**Background**

We supply drone parts to pilots and small drone builders. They buy frames bare and fit their own motors, boards, camera and battery. We need a racing quadcopter frame of the 225 mm class for 5-inch propellers. It will fly outdoors, on grass and gravel, and it will crash often.

**Goals**

- Motor axes 225 mm apart on the diagonal. 127 mm propellers must clear the frame by at least 1 mm at rest.
- Frame mass with all its hardware: 100 g at most.
- A broken arm is changed at the field with one hand tool. The boards stay mounted and the frame stays closed above them. One spare fits any corner.
- The camera tilts from level to 45° upward and stays where it is set.

**Constraints**

- Size without motors and propellers: within 210 x 210 mm, 48 mm high.
- Motors: 22-size, 28 mm across, M3 screws on 16 and 19 mm circles, 11 N full thrust each.
- Crash load: 100 N at any one motor, upward or sideways, without breakage.
- Battery and action camera ride on top, 300 g together. Flying mass is about 600 g.
- Boards: up to 36 mm square, on either a 30.5 mm M3 or a 20 mm M2 square, with 25 mm of height.
- Radio gear: a flat space of 30 x 20 mm behind the boards.
- Camera: 21.8 mm wide and high, with an M2 pivot screw each side. The body reaches 8 mm ahead of and behind the pivot. The 14 mm lens reaches 20 mm ahead.
- Volume: 2,000 frames a year.
- The maker is a general job shop with moulding, turning, sheet-metal, printing and machining departments. It buys hardware and stock material from industrial suppliers.

The designer's answer:

**Four rotors and a crash**

The diagonal fixes the plan. In a square X, neighbouring motors stand 225/√2 = 159 mm apart, so 127 mm discs leave 32 mm between them. The tight place is the body, which has to be a narrow spine between the left and right discs.

Flight loads are small. Four motors give 44 N on 0.6 kg, which is 7.5 g, so the 300 g on top presses with 0.3 x 9.81 x 7.5 = 22 N. The crash governs: 100 N at a motor is nine times its thrust, on a lever of about 90 mm.

A one-piece X would be the simplest structure, but one broken arm would scrap it and strip the whole craft. I use four separate arms, gripped between a long bottom plate and a small clamp plate.

For the arms I compare materials at the weakest section, the screw hole. The screw sits 21.6 mm from the centre, on the 30.5 mm board square, so an upward knock bends the arm there with 100 x 90.9 = 9,090 N mm. The arm is 11.05 mm wide at that point, less a 3.05 mm hole. At 5 mm thick the section modulus is 8.0 x 25/6 = 33 mm³, and the stress is 273 MPa. Full thrust gives 30 MPa.

- 6061 aluminium yields at about that stress. Four arms of 6.7 cm³ each would weigh 72 g and take the frame to about 125 g.
- Plain phenolic laminate is far too weak.
- Carbon fibre in epoxy, with 0/90 plies and at least 600 MPa in bending, leaves a factor of 2.2 on the average over that section. At 4 mm thick the factor would fall to 1.4, so I stay at 5 mm.

The parts list books every flat piece under the general class phenolic laminate, but its stock line names 3K carbon fibre in epoxy, and that line governs the order. It leaves out the 600 MPa, which the order must state as well.

**One screw per arm**

With a single screw, a sideways knock would spin the arm. A second screw per arm would stop it, but it adds four screws and four nuts, and one more to undo at the field. Instead the four roots lock each other. Each ends square with one corner rebated, and the full corner of each lies in the rebate of the next with 0.05 mm of play per face. The knock presses the root on its neighbour with 9,090/17.1 = 530 N, over 2.15 x 5 mm, or 49 MPa. That force runs along the neighbour's length into its screw. The arm holes are reamed to 3.05 mm so that the screws also act as dowels. If all friction were lost, I estimate 0.6 mm of swing at the motor, still to be tested.

All faces of the lock run along or across the arm, so one arm slides straight out while the rest stay. All four arms are the same piece, the same side up.

The screws enter from below into press nuts in the clamp plate, whose flanges are on top, so tightening pulls them home. A fifth screw squeezes the middle. The root ends stop 0.35 mm short of it.

The buyer's 30.5 mm boards use the arm screws themselves: M3 x 14 in place of M3 x 10, with a damping post on each end. The 20 mm pattern is in the clamp plate alone, countersunk from below, so the arms slide under the sunk heads. Those screws go in through 4.2 mm holes in the floor while an arm is out.

**A cage with a camera in its nose**

Eight bought aluminium standoffs, 5 mm across and 35 mm long, tie a top plate to the floor. If they stood on the arms, every arm change would open the cage, so they stand beside them. The nearest leaves 0.34 mm for the 12 mm wide root to pass on its way out. Above the clamp plate 28 mm remain, and 26.5 mm above its nuts.

Floor, roof and clamp plate are 2 mm sheet. Treated as a beam over the 50 mm between the inner standoffs, the roof sees 22 x 50/4 = 275 N mm on two 5.7 mm strips beside its middle window, or 36 MPa.

Two upright plates hold the camera, 21.8 mm apart inside. Their tabs enter slots in floor and roof, and their shoulders stand 35.08 mm apart in the 35 mm cage, so closing it clamps them without screws. The pivot slot gives 4 mm of fore-and-aft adjustment. The nose standoffs are only 18.8 mm apart face to face, narrower than the camera, so its body stays behind them. At 45° with the pivot fully forward it clears them by 0.4 mm, and the lens clears the underside of the roof by 0.9 mm.

**Cutting, building, mending**

2,000 frames need 18,000 flat pieces a year. Routing suits that: it keeps the continuous fibres that a short-fibre moulding would lack, and it doesn't char the resin as a laser would. In return, every inside corner needs a cutter radius, and the tab slots need relieved corners. Rims are broken 0.2 mm for hands, wires and straps.

Floor and clamp screws are steel, and the frame stands on their heads. The roof screws are aluminium, which saves about 3 g.

Assembly starts with the nuts pressed into the clamp plate. The centre screw goes up through the floor and picks up the clamp plate, left slack. Each arm slides in until its root stops, and its screw follows at once; then all five are tightened. Standoffs, camera plates, roof and roof screws follow. Every screw gets medium threadlocker.

Motor leads run along the tops of the arms and enter the open sides of the cage. Radio gear is tied down through the floor windows at the tail.

To change an arm, the 2 mm hexagon key takes out its screw and eases the centre one, and the arm slides out. With 30.5 mm boards fitted, the long screw backs out of its post from below and the boards stay.

**Against the brief**

- Diagonal 225 mm: met.
- Propeller clearance: met at rest, 2.4 mm to the nose standoffs and 2.0 mm to the roof's nose ears. Clearance during a sideways knock is to be tested.
- Size: met, 191 x 191 x 42.3 mm over the screw heads, and 44.7 mm high over the battery pad.
- Mass: to be weighed with the battery pad. I estimate 92 to 99 g, depending on the sheet's density, of which the arms are 39 to 42 g and the pad 2.1 g.
- Motor pattern: met by slots that cover both circles.
- Thrust: met, 30 MPa in the arm and at most 50 MPa in the clamp plate.
- Sideways knock: to be tested. The arm holds, at 91 MPa in bending, but the sheet's rating doesn't cover the 49 MPa on the lock or the pressure in the screw holes.
- Upward knock: to be tested. The arm's 273 MPa leaves out the stress peak at the edge of its hole, so its strength isn't shown yet. If the whole reaction lands on the clamp plate's outer edge, 440 N x 5.4 mm gives about 450 MPa beside the nut hole, against the sheet's 600 MPa. Lobes 3 mm longer would make it 393 N x 8.4 mm and about 620 MPa, which is why they end so near their screws. These too are averages, and the peak at the nut hole could use up the margin. Before release, both holes must be worked out with the sheet's bending strength with a hole in it; if the arm or the clamp plate falls short, it needs a stronger or thicker sheet. The plate is turned 45° on the sheet to lay its plies along the arms, since the rating doesn't hold at 45° to them. The test must also cover the press nuts, which keep only 2.6 mm of sheet beside their holes and 3.1 mm outboard of them.
- 300 g on top: met, 36 MPa.
- Boards: both patterns and the 25 mm height are met. A 36 mm board overhangs the roof by 2.8 mm a side and is exposed there. That stays open: either the roof grows to 36 mm wide over the boards, or the buyer must agree to the overhang.
- Radio space: met, 35.5 mm between standoff faces lengthwise, on a floor 26 mm wide.
- Camera tilt to 45°: met on clearance. The friction hold is to be tested.
- Arm change with one tool: met if the buyer's motor screws also take a 2 mm key, since the motor moves to the new arm. One spare for all corners: met.
- 2,000 a year: suits routing; not costed.

Two more drawbacks remain. Fitting or changing the M2 screws for 20 mm boards means drawing the arms. The roof screw heads stand 1.65 mm proud under the battery. In a crash they could dent a lithium cell and set it alight, so every frame comes with a pad in the box: 4 mm of firm EVA foam in the roof's outline, bought cut to shape, with 7 mm cut-outs over the heads. That keeps the battery 2.35 mm above them. At 0.15 g/cm³ the pad's 14 cm³ weigh 2.1 g. The battery strap holds it down, and the leaflet says never to strap a battery on without it. It is packed loose, so the model shows the roof bare. How far it crushes in a crash is still to be tested.

design.py (build123d, millimetres) builds the pieces and their assembly, and ends with product, the parts list, where each made piece names the folder of its shop programs. Its other words: bodies: what moves as one, the first standing still; joins: how the copies of a body hold; joints: a tree, each at 0 in the pose drawn; after: joints that move first; holds_by: the pair that keeps a setting, or hand, or load; lifted: off the floor for this move; order: each copy with the way it comes from, and how far; show: about six seconds of the product at work; comes_out: pulls right out; carries: the load of its use; yearly: how many are made in a year; spec: the ratings, loads, sizes and flows of such a product.

FILE: design.py
"""Five-inch FPV quadcopter frame, 225 mm: four arms clamped on a long bottom plate, under a cage of standoffs.

The nose points to -y. The frame is sold bare: motors, boards, camera and battery are the buyer's.
"""

import math

from build123d import *


# Main sizes
MOTOR_DIAGONAL = 225
ARM_T = 5
PLATE_T = 2
INSIDE_HEIGHT = 30  # from the arms up to the top plate; 28 stay clear over the clamp plate
EDGE_BREAK = 0.2  # on the routed rims, for hands, wires and straps; cut but not drawn

# Screws, ISO 7380 M3
THREAD_D, THREAD_PITCH = 3, 0.5
HEAD_D, HEAD_H, HEAD_RIM = 5.7, 1.65, 0.25
HEAD_CROWN_D, HEAD_DOME_R = 2.8, 3
SOCKET_AF, SOCKET_DEPTH, SOCKET_MOUTH_D = 2, 1.1, 2.6
TIP_CHAMFER = 0.35
CLAMP_SCREW_L = 10
CAGE_SCREW_L = 8
M3_CLEAR, M2_CLEAR = 3.2, 2.2
M3_CLOSE = 3.05  # reamed in the arm, so that its one screw also serves as a dowel

# Press nuts, M3, bought: the knurled shank bites into the laminate, and ends short of the arms even in thin sheet
NUT_D, NUT_H, NUT_CHAMFER = 6.3, 1.5, 0.15
NUT_SHANK_D = 4.65  # at half the knurl's depth
NUT_SHANK_L = 1.7
NUT_LEAD, NUT_MOUTH_D = 0.25, 3.2
NUT_HOLE_D = 4.6  # reamed

# Standoffs, bought; their fine knurl gives the grip against the screws and is not drawn
STANDOFF_D = 5
STANDOFF_L = ARM_T + INSIDE_HEIGHT
STANDOFF_CHAMFER = 0.2
TAP_DRILL_D = THREAD_D - THREAD_PITCH
TAP_DEPTH, TAP_DRILL_DEPTH, DRILL_POINT = 8, 10, 118
TAP_MOUTH_D = 3.4

# Heights: the frame stands on its lower screw heads
BOTTOM_Z = HEAD_H
ARM_Z = BOTTOM_Z + PLATE_T
CLAMP_Z = ARM_Z + ARM_T
TOP_Z = ARM_Z + STANDOFF_L

# Large board mount: the 30.5 mm M3 square of the arm screws. To carry boards the buyer takes M3 x 14 and screws a female-male damping post
# on each end. For an arm change that screw backs out of its post from below, and the boards stay on their posts.
LARGE_STACK = 30.5

# Small board mount: the 20 mm M2 square, in the clamp plate alone. The buyer's countersunk screws (ISO 7046) point up, each locked by a nut,
# with their heads sunk in the plate's underside, so the arms slide beneath them.
SMALL_STACK = 20
M2_SINK_D, SINK_ANGLE = 4.4, 90
M2_HEAD_PASS = 4.2  # in the floor: with the arm drawn out, screw and driver go in through it

# Standoff pairs: half their spacing, and y
NOSE_X, NOSE_Y = 11.9, -69.6
INNER_X, INNER_Y = 12.5, 25
TAIL_X, TAIL_Y = 9.5, 65.5
EAR_R, NOSE_EAR_R = 3.1, 2.9  # plate left round a standoff screw

# Motor seat: the 16 x 19 mm M3 pattern of 22-size motors
MOTOR_R = MOTOR_DIAGONAL / 2
MOTOR_SPANS = (16, 19)
MOTOR_SLOT_W = M3_CLEAR
SHAFT_RELIEF_D = 8
TIP_HOLE = ((12, 2.6), (14, 1.9))  # egg-shaped: two circles, each beyond the motor axis and with its radius

# Arm
SHANK_HALF_W = 4.1
ARM_REACH = 132.4

# Arm root: a square end with one corner rebated. The full corner of each root lies in the rebate of the next, so each end is a tenon
# between its two neighbours. A sideways knock presses it on one of them along that arm's length, and into that arm's screw.
# Every face of the lock runs along or across the arm, so one arm still slides out alone. All four lie the same side up.
ROOT_HALF_W = 6  # passes the inner standoffs on the way out
ROOT_EYE = 3.6  # the square that the four ends leave round the centre screw, which they never touch
ROOT_PLAY = 0.05  # at each face; with the screws' play an arm can turn 0.4 degrees, 0.6 mm at the motor
REBATE_R, ROOT_CORNER_R, ROOT_LEAD_R = 1.3, 1.5, 0.5

# Camera plates, spaced for a mini camera of 21.8 mm
CAMERA_W = 21.8
CAMERA_X = (CAMERA_W + PLATE_T) / 2
TAB_YS = (-31.5, -63.3)
TAB_L, TAB_H = 5.2, PLATE_T
TAB_END_PLAY = 0.04  # a push fit along the slot
TAB_SIDE_PLAY = 0.1  # for the sheet's thickness; it lies outboard, and the camera's screws draw the tabs against the inner walls
SLOT_RELIEF_R = 0.6  # lets a square tab into a routed slot

# Body of the camera plate
CAMERA_PLATE_Y = sum(TAB_YS) / 2
CAMERA_PLATE_END = (TAB_YS[0] - TAB_YS[1] + TAB_L) / 2
CAMERA_PINCH = 0.08  # the shoulders stand higher than the standoffs, so floor and top plate spring and clamp them
CAMERA_PLATE_H = STANDOFF_L + CAMERA_PINCH
TAB_RELIEF_R, TAB_LEAD_R = 1.1, 0.5
# The camera's M2 pivot screw, adjustable lengthwise. From 0 to 45 degrees the body clears the nose standoffs and the lens the top plate.
PIVOT_Y, PIVOT_TRAVEL = -51.5, 4
PIVOT_DROP = 2.5  # below the middle of the plate

# Outlines are rows of corners (x, y, radius). Plates and middle windows give their right half.
ARM_SIDE = [
    (68, SHANK_HALF_W, 1000), (96, SHANK_HALF_W, 15),  # shank
    (105.1, 11.4, 4.5), (113, 7.8, 10), (119.3, 10.5, 3.8),  # two lobes
    (125, 6.8, 12), (ARM_REACH, 3.8, 5.5),  # tip
]

# Top plate, from the nose to the tail
TOP_HALF_W, TOP_NECK_HALF_W = 15.2, 14.1
NOSE_HALF_W = NOSE_X + NOSE_EAR_R
TOP_EDGE = [
    (5.2, -60, 7.5), (NOSE_X - NOSE_EAR_R, -67.6, 5),  # camera recess
    (NOSE_X - NOSE_EAR_R, NOSE_Y - NOSE_EAR_R, 2.8), (NOSE_HALF_W, NOSE_Y - NOSE_EAR_R, 2.8),  # nose ear
    (NOSE_HALF_W, -59, 2), (TOP_NECK_HALF_W, -57.8, 2), (TOP_NECK_HALF_W, -39.6, 2), (TOP_HALF_W, -38, 2),  # neck
    (TOP_HALF_W, -30, 4), (INNER_X + EAR_R, -28.6, 4), (INNER_X + EAR_R, -22.6, 4), (TOP_HALF_W, -21.2, 4),  # swell at the front screw
    (TOP_HALF_W, 21.2, 3), (INNER_X + EAR_R, 22.4, 4), (INNER_X + EAR_R, 26.2, 3), (14.9, 27.8, 3),  # swell at the rear screw
    (TAIL_X + EAR_R, TAIL_Y + EAR_R, 3), (TAIL_X - EAR_R, TAIL_Y + EAR_R, 3),  # tail ear
    (5.8, 61.2, 5), (0, 50.9, 1.8),  # V notch
]

# The lobes under and over each arm root, from the side waist outward
WAIST = (15.6, 0, 21)
LOBE = [(22.4, 13.7, 3), (24.1, 15, 2.5), (24.1, 18.2, 2.5)]
CLAMP_LOBE = [(23.1, 15.1, 3), (16.6, 21.6, 4)]  # ends 5.4 mm beyond the screw: a longer one would be overbent by an upward knock
CLAMP_WAIST = (0, 12.5, 22)

# Bottom plate: wavy nose, shoulders beside the inner standoffs, tail
FLOOR_HALF_W = 14.6
FLOOR_NOSE = [(0, -70.5, 10), (10.6, -76, 4.5), (FLOOR_HALF_W, -72.6, 3), (FLOOR_HALF_W, -48, 100)]
FLOOR_SHOULDER = [(15.5, 32, 12), (18.2, 26, 10)]
FLOOR_TAIL = [(13.6, 46, 100), (13, 67.6, 3.5), (7.2, 70.6, 8), (0, 79, 6)]  # pointed

# Windows that the top and bottom plates share
FRONT_DIAMOND = [(0, -39.3, 1.5), (6.9, -27.8, 3.5), (0, -22.9, 2.5)]
REAR_DIAMOND = [(0, 19.4, 3.5), (7.8, 25.3, 3.2), (0, 39.4, 1.8)]
FRONT_TRIANGLE = [(2.2, -48, 1.5), (6.6, -56.5, 1.5), (9.5, -56.5, 1.2), (9.5, -40.3, 2.2), (6, -40.3, 1.5)]
REAR_TRIANGLE = [(1.7, 45.5, 1.1), (8.2, 35, 1.5), (10.6, 35, 1.1), (8.5, 54.5, 1.1), (6.3, 54.5, 1.1)]

# Windows of one plate only
X_WINDOW_QUARTER = [(0, 8.7, 4), (9.5, 13.9, 1.5), (9.3, 4.2, 2.5), (5.4, 1.7, 2)]
NOSE_WINDOW = [(6.9, -67.7, 1.4), (0, -55.3, 1.8)]
TAIL_WINDOW = [(0, 52.5, 1.8), (6, 64.8, 1.8), (0, 65.9, 12)]

# Camera plate, about its middle, the nose to -x: upper halves
CAMERA_PLATE_FRONT = [(-13.5, 0, 20), (-CAMERA_PLATE_END, 12, 5)]
CAMERA_PLATE_SCALLOP = [(0, 11, 8), (8.5, CAMERA_PLATE_H / 2, 1.5)]
CAMERA_PLATE_REAR = [(CAMERA_PLATE_END, 12, 3), (8, 0, 7)]
CAMERA_PLATE_WINDOW = [(1, 0, 1.2), (4, 9, 1), (7, 0, 1.2)]

# Places of the copies
STANDOFF_SPOTS = [(side * x, y) for x, y in ((NOSE_X, NOSE_Y), (INNER_X, -INNER_Y), (INNER_X, INNER_Y), (TAIL_X, TAIL_Y)) for side in (-1, 1)]
ARM_SIDES = ((1, -1), (1, 1), (-1, 1), (-1, -1))  # front right, rear right, rear left, front left
ARM_ANGLES = [math.degrees(math.atan2(y, x)) for x, y in ARM_SIDES]
CLAMP_SPOTS = [(x * LARGE_STACK / 2, y * LARGE_STACK / 2) for x, y in ARM_SIDES] + [(0, 0)]
TAB_SPOTS = [(side * (CAMERA_X + TAB_SIDE_PLAY / 2), y) for y in TAB_YS for side in (-1, 1)]
PIVOT_SPOT = (PIVOT_Y - CAMERA_PLATE_Y, -PIVOT_DROP)


def across_y(corners):
    """The same corners on the other side of the y axis, in the opposite order."""
    return [(-x, y, r) for x, y, r in reversed(corners) if x]


def across_x(corners):
    """The same corners on the other side of the x axis, in the opposite order."""
    return [(x, -y, r) for x, y, r in reversed(corners) if y]


def symmetric(half):
    """A right half and its mirror image."""
    return half + across_y(half)


def rounded(corners):
    """A face inside straight edges, each corner with its own radius."""
    with BuildSketch() as sketch:
        with BuildLine():
            Polyline([(x, y) for x, y, _ in corners], close=True)
        make_face()
        for x, y, radius in corners:
            if radius:
                fillet(sketch.vertices().sort_by_distance((x, y, 0))[0], radius)
    face = sketch.face()
    return face if face.normal_at().Z > 0 else -face


def tab_slot():
    """The slot for one tab, its corners relieved so that a square tab enters."""
    width, length = PLATE_T + TAB_SIDE_PLAY, TAB_L + TAB_END_PLAY
    inset = 1.3 * SLOT_RELIEF_R
    with BuildSketch() as sketch:
        Rectangle(width, length)
        with GridLocations(width - inset, length - inset, 2, 2):
            Circle(SLOT_RELIEF_R)
    return sketch.sketch


def cage_windows():
    """The diamonds, triangles and tab slots of both long plates."""
    windows = [symmetric(FRONT_DIAMOND), symmetric(REAR_DIAMOND), FRONT_TRIANGLE, across_y(FRONT_TRIANGLE), REAR_TRIANGLE, across_y(REAR_TRIANGLE)]
    faces, slot = [rounded(window) for window in windows], tab_slot()
    with BuildSketch() as sketch:
        add(faces)
        with Locations(TAB_SPOTS):
            add(slot)
    return sketch.sketch


def make_arm():
    """Along x from the centre of the frame."""
    end, shoulder, cheek = ROOT_EYE / 2 + ROOT_PLAY, ROOT_HALF_W + ROOT_PLAY, -ROOT_EYE / 2
    rebate = [(shoulder, -ROOT_HALF_W, ROOT_LEAD_R), (shoulder, cheek, REBATE_R), (end, cheek, ROOT_LEAD_R)]
    full_corner = [(end, ROOT_HALF_W, ROOT_CORNER_R), (shoulder, ROOT_HALF_W, 0)]
    outline = rounded(rebate + full_corner + ARM_SIDE + across_x(ARM_SIDE))
    (near, near_r), (far, far_r) = TIP_HOLE
    flank = math.asin((near_r - far_r) / (far - near))
    inner, outer = MOTOR_SPANS
    with BuildPart() as arm:
        with BuildSketch():
            add(outline)
        extrude(amount=ARM_T)
        with BuildSketch():
            with Locations((MOTOR_R, 0)):
                Circle(SHAFT_RELIEF_D / 2)
                with PolarLocations((inner + outer) / 4, 4, start_angle=45):
                    SlotCenterToCenter((outer - inner) / 2, MOTOR_SLOT_W)
        extrude(amount=ARM_T, mode=Mode.SUBTRACT)
        with BuildSketch(Plane.XY.shift_origin((MOTOR_R, 0, 0))):
            with BuildLine():
                a, b = ((x + r * math.sin(flank), r * math.cos(flank)) for x, r in TIP_HOLE)
                Line(a, b)
                ThreePointArc(b, (far + far_r, 0), (b[0], -b[1]))
                Line((b[0], -b[1]), (a[0], -a[1]))
                ThreePointArc((a[0], -a[1]), (near - near_r, 0), a)
            make_face()
        extrude(amount=ARM_T, both=True, mode=Mode.SUBTRACT)
        with Locations((LARGE_STACK / math.sqrt(2), 0)):
            Hole(M3_CLOSE / 2)
    return arm.part


def make_bottom_plate():
    """The floor from nose to tail, under the arms."""
    rear = LOBE + FLOOR_SHOULDER[::-1]
    outline = rounded(symmetric(FLOOR_NOSE + across_x(rear) + [WAIST] + rear + FLOOR_TAIL))
    windows = [cage_windows(), rounded(symmetric(NOSE_WINDOW)), rounded(symmetric(TAIL_WINDOW))]
    with BuildPart() as plate:
        with BuildSketch():
            add(outline)
            add(windows, mode=Mode.SUBTRACT)
        extrude(amount=PLATE_T)
        with Locations(STANDOFF_SPOTS + CLAMP_SPOTS):
            Hole(M3_CLEAR / 2)
        with GridLocations(SMALL_STACK, SMALL_STACK, 2, 2):
            Hole(M2_HEAD_PASS / 2)
    return plate.part


def make_clamp_plate():
    """Carries the five press nuts. Underside up, as it is cut: the countersunk face goes on the arm roots.

    Its plies run along the arms, at 45 degrees to x and y.
    """
    rear = CLAMP_LOBE + [CLAMP_WAIST]
    outline = rounded(symmetric(across_x(rear) + [WAIST] + rear))
    with BuildPart() as plate:
        with BuildSketch():
            add(outline)
        extrude(amount=PLATE_T)
        with Locations(CLAMP_SPOTS):
            Hole(NUT_HOLE_D / 2)
        with Locations((0, 0, PLATE_T)), GridLocations(SMALL_STACK, SMALL_STACK, 2, 2):
            CounterSinkHole(M2_CLEAR / 2, M2_SINK_D / 2, counter_sink_angle=SINK_ANGLE)
    return plate.part


def make_top_plate():
    """The roof of the cage; the battery is strapped on it."""
    outline = rounded(symmetric(TOP_EDGE))
    windows = [cage_windows(), rounded(symmetric(X_WINDOW_QUARTER + across_x(X_WINDOW_QUARTER)))]
    with BuildPart() as plate:
        with BuildSketch():
            add(outline)
            add(windows, mode=Mode.SUBTRACT)
        extrude(amount=PLATE_T)
        with Locations(STANDOFF_SPOTS):
            Hole(M3_CLEAR / 2)
    return plate.part


def make_camera_plate():
    """Flat in XY about its middle, the nose to -x and the floor to -y; two tabs above and two below."""
    shoulder, root = CAMERA_PLATE_H / 2, CAMERA_PLATE_END - TAB_L
    rear_top = CAMERA_PLATE_SCALLOP + [(root, shoulder, 0), (root, shoulder + TAB_H, TAB_LEAD_R), (CAMERA_PLATE_END, shoulder + TAB_H, TAB_LEAD_R)]
    upper = CAMERA_PLATE_FRONT + across_y(rear_top) + rear_top + CAMERA_PLATE_REAR
    outline = rounded(upper + across_x(upper))
    window = rounded(CAMERA_PLATE_WINDOW + across_x(CAMERA_PLATE_WINDOW))
    with BuildPart() as plate:
        with BuildSketch():
            add(outline)
            add(window, mode=Mode.SUBTRACT)
            with GridLocations(2 * (root - TAB_RELIEF_R), CAMERA_PLATE_H, 2, 2):
                Circle(TAB_RELIEF_R, mode=Mode.SUBTRACT)
            with Locations(PIVOT_SPOT):
                SlotCenterToCenter(PIVOT_TRAVEL, M2_CLEAR, mode=Mode.SUBTRACT)
        extrude(amount=PLATE_T)
    return plate.part


def make_standoff():
    """Along z from 0, tapped M3 from both ends."""
    point = TAP_DRILL_D / 2 / math.tan(math.radians(DRILL_POINT / 2))
    end = [
        (0, TAP_DRILL_DEPTH + point), (TAP_DRILL_D / 2, TAP_DRILL_DEPTH), (TAP_DRILL_D / 2, TAP_DEPTH), (THREAD_D / 2, TAP_DEPTH),
        (THREAD_D / 2, (TAP_MOUTH_D - THREAD_D) / 2), (TAP_MOUTH_D / 2, 0),
        (STANDOFF_D / 2 - STANDOFF_CHAMFER, 0), (STANDOFF_D / 2, STANDOFF_CHAMFER),
    ]
    with BuildPart() as standoff:
        with BuildSketch(Plane.XZ):
            Polygon(*end, *[(r, STANDOFF_L - z) for r, z in reversed(end)], align=None)
        revolve(axis=Axis.Z)
    return standoff.part


def button_screw(length):
    """ISO 7380 M3: the head stands on z = 0, the shank points to -z."""
    with BuildPart() as screw:
        with BuildSketch(Plane.XZ):
            with BuildLine():
                Polyline(
                    (HEAD_CROWN_D / 2, HEAD_H), (SOCKET_MOUTH_D / 2, HEAD_H), (0, HEAD_H - SOCKET_DEPTH / 2), (0, -length),
                    (THREAD_D / 2 - TIP_CHAMFER, -length), (THREAD_D / 2, TIP_CHAMFER - length), (THREAD_D / 2, 0), (HEAD_D / 2, 0), (HEAD_D / 2, HEAD_RIM),
                )
                RadiusArc((HEAD_D / 2, HEAD_RIM), (HEAD_CROWN_D / 2, HEAD_H), -HEAD_DOME_R)
            make_face()
        revolve(axis=Axis.Z)
        with BuildSketch(Plane.XY.offset(HEAD_H)):
            RegularPolygon(SOCKET_AF / 2, 6, major_radius=False, rotation=30)
        extrude(amount=-SOCKET_DEPTH, mode=Mode.SUBTRACT)
    return screw.part


def make_clamp_screw():
    return button_screw(CLAMP_SCREW_L)


def make_cage_screw():
    return button_screw(CAGE_SCREW_L)


def make_press_nut():
    """The flange stands on z = 0, the shank goes down into the plate; tapped M3 through."""
    flange, shank, bore, mouth = NUT_D / 2, NUT_SHANK_D / 2, THREAD_D / 2, NUT_MOUTH_D / 2
    with BuildPart() as nut:
        with BuildSketch(Plane.XZ):
            Polygon(
                (mouth, -NUT_SHANK_L), (shank - NUT_LEAD, -NUT_SHANK_L), (shank, NUT_LEAD - NUT_SHANK_L), (shank, 0),
                (flange, 0), (flange, NUT_H - NUT_CHAMFER), (flange - NUT_CHAMFER, NUT_H), (bore, NUT_H), (bore, mouth - bore - NUT_SHANK_L),
                align=None,
            )
        revolve(axis=Axis.Z)
    return nut.part


if __name__ == "__main__":
    arm, camera_plate, standoff = make_arm(), make_camera_plate(), make_standoff()
    clamp_screw, cage_screw, press_nut = make_clamp_screw(), make_cage_screw(), make_press_nut()
    from_below = (180, 0, 0)
    assembly = Compound(children=[
        Location((0, 0, BOTTOM_Z)) * make_bottom_plate(),  # Bottom plate-1
        *[Location((0, 0, ARM_Z), (0, 0, angle)) * arm for angle in ARM_ANGLES],  # Arm
        Location((0, 0, CLAMP_Z + PLATE_T), from_below) * make_clamp_plate(),  # Clamp plate-1
        *[Location((x, y, CLAMP_Z + PLATE_T)) * press_nut for x, y in CLAMP_SPOTS],  # Press nut
        *[Location((x, y, BOTTOM_Z), from_below) * clamp_screw for x, y in CLAMP_SPOTS],  # Clamp screw
        *[Location((x, y, ARM_Z)) * standoff for x, y in STANDOFF_SPOTS],  # Standoff
        *[Location((x, y, BOTTOM_Z), from_below) * cage_screw for x, y in STANDOFF_SPOTS],  # Floor screw
        *[Location((side * CAMERA_X - PLATE_T / 2, CAMERA_PLATE_Y, ARM_Z + STANDOFF_L / 2), (90, 90, 0)) * camera_plate for side in (-1, 1)],  # Camera plate
        Location((0, 0, TOP_Z)) * make_top_plate(),  # Top plate-1
        *[Location((x, y, TOP_Z + PLATE_T)) * cage_screw for x, y in STANDOFF_SPOTS],  # Top screw
    ])


def copies(name, first, last):
    return [f"{name}-{n}" for n in range(first, last + 1)]


SCREW_OUT = 360 * CLAMP_SCREW_L / THREAD_PITCH  # degrees
ARM_OUT = 35
THRUST_N = 11  # a 2206 motor with a 5 inch propeller, at full throttle
KNOCK_N = 100  # at one motor, for a moment, sideways or upward
PAYLOAD_N = 22  # 300 g of battery and action camera, at the 7.5 g that four such motors give
UP, DOWN = [0, 0, 1], [0, 0, -1]
MOTOR_SEATS = [[x * MOTOR_R / math.sqrt(2), y * MOTOR_R / math.sqrt(2), CLAMP_Z] for x, y in ARM_SIDES]
CARBON_SHEET = "3K carbon fibre in epoxy, matt twill faces on 0/90 plies"
CARBON_RATING = "bending strength 600 MPa and modulus 50 GPa at least"  # the stock lines leave it out; the order must state it too
LAMINATE = {"material": "phenolic laminate", "stock": CARBON_SHEET, "finish": "#303033 plastic"}
STANDOFF_THREADS = [{"male": False, "d": THREAD_D, "pitch": THREAD_PITCH, "from": [0, 0, a], "to": [0, 0, b]} for a, b in ((0, TAP_DEPTH), (STANDOFF_L, STANDOFF_L - TAP_DEPTH))]
NUT_THREADS = [{"male": False, "d": THREAD_D, "pitch": THREAD_PITCH, "from": [0, 0, -NUT_SHANK_L], "to": [0, 0, NUT_H]}]

product = {
    "name": "FPV racing quadcopter frame, 5 inch, 225 mm",
    "yearly": 2000,
    "pieces": {
        "Bottom plate": {"folder": "bottom_plate", **LAMINATE},
        "Arm": {"folder": "arm", **LAMINATE},
        "Clamp plate": {"folder": "clamp_plate", **LAMINATE, "stock": f"{CARBON_SHEET} along the arms"},
        "Camera plate": {"folder": "camera_plate", **LAMINATE},
        "Top plate": {"folder": "top_plate", **LAMINATE},
        "Standoff": {"bought": f"round knurled spacer M3 x {STANDOFF_L}, {STANDOFF_D} mm across, female-female", "material": "aluminium 6061-T6",
                     "finish": "#262629 anodised", "threads": STANDOFF_THREADS},
        "Press nut": {"bought": f"knurled press nut M3 for {PLATE_T} mm laminate", "material": "free-cutting steel 11SMnPb30", "finish": "zinc steel", "threads": NUT_THREADS},
        # The screws are gold in colour only: the steel ones are coated, the aluminium ones anodised and dyed
        "Clamp screw": {"bought": f"ISO7380 M3x{CLAMP_SCREW_L}", "material": "alloy steel 42CrMo4", "finish": "gold"},  # class 12.9
        "Floor screw": {"bought": f"ISO7380 M3x{CAGE_SCREW_L}", "material": "alloy steel 42CrMo4", "finish": "gold"},  # class 12.9
        "Top screw": {"bought": f"ISO7380 M3x{CAGE_SCREW_L}", "material": "aluminium 7075-T6", "finish": "gold"},
    },
    # Nothing is driven, and nothing moves in flight. The two joints are the change of a broken arm, with the cage left shut.
    # All four arms come out so, one at a time; only the front right one is listed
    "bodies": {"frame": [], "arm": ["Arm-1"], "arm screw": ["Clamp screw-1"]},
    "joints": [
        {"name": "undo screw", "type": "screw", "on": "frame", "moves": "arm screw", "at": [*CLAMP_SPOTS[0], BOTTOM_Z], "axis": DOWN,
         "pitch": THREAD_PITCH, "range": [0, SCREW_OUT], "comes_out": True, "lifted": True},
        {"name": "draw arm", "type": "slide", "on": "frame", "moves": "arm", "at": [*CLAMP_SPOTS[0], ARM_Z + ARM_T / 2], "axis": [*ARM_SIDES[0], 0],
         "range": [0, ARM_OUT], "after": {"undo screw": SCREW_OUT}, "comes_out": True, "lifted": True, "holds_by": ["Clamp screw-1", "Arm-1"]},
    ],
    "show": [
        {"move": {"undo screw": SCREW_OUT}, "seconds": 1.5},
        {"move": {"draw arm": ARM_OUT}, "seconds": 1.5},
        {"move": {"draw arm": 0}, "seconds": 1.5},
        {"move": {"undo screw": 0}, "seconds": 1.5},
    ],
    # Every screw goes in with medium threadlocker, the clamp screws at 0.9 N m and those in standoffs at 0.45; it is not listed as a join
    "joins": [[nut, "Clamp plate-1", "press"] for nut in copies("Press nut", 1, 5)],
    # The floor is held by its tail, and each piece is screwed before it is let go. The centre screw pilots the clamp plate; each arm slides in
    # between the plates until its root stops in the lock; each floor screw pilots its standoff. The clamp screws are tightened once all five are in.
    "order": [
        {"group": "clamp", "steps": [{"put": ["Clamp plate-1"]}, {"put": copies("Press nut", 1, 5), "from": UP, "travel": 10}]},
        {"put": ["Bottom plate-1"]},
        {"put": ["Clamp screw-5"], "from": DOWN, "travel": 15},
        {"put": ["@clamp"], "from": UP, "travel": 15},
        *[step for n, side in enumerate(ARM_SIDES, 1) for step in (
            {"put": [f"Arm-{n}"], "from": [*side, 0], "travel": ARM_OUT},
            {"put": [f"Clamp screw-{n}"], "from": DOWN, "travel": 15},
        )],
        *[step for n in range(1, len(STANDOFF_SPOTS) + 1) for step in (
            {"put": [f"Floor screw-{n}"], "from": DOWN, "travel": 15},
            {"put": [f"Standoff-{n}"], "from": UP, "travel": 15},
        )],
        {"put": copies("Camera plate", 1, 2), "from": UP, "travel": 45},
        {"put": ["Top plate-1"], "from": UP, "travel": 15},
        {"put": copies("Top screw", 1, 8), "from": UP, "travel": 15},
    ],
    # The battery lies on a 4 mm foam pad, open over the screw heads, which is packed loose in the box
    "carries": [{"on": ["Top plate-1"], "newtons": PAYLOAD_N}],
    "spec": {
        "grams": 90,
        "mates": [["Clamp plate-1", f"holes {LARGE_STACK}"], ["Clamp plate-1", f"holes {SMALL_STACK}"]],
        "loads": [
            *[{"on": f"Arm-{n}", "newtons": THRUST_N, "way": UP, "at": seat} for n, seat in enumerate(MOTOR_SEATS, 1)],
            {"on": "Arm-2", "newtons": KNOCK_N, "way": UP, "at": MOTOR_SEATS[1]},
            {"on": "Arm-4", "newtons": KNOCK_N, "way": [*ARM_SIDES[0], 0], "at": MOTOR_SEATS[3]},
        ],
    },
}
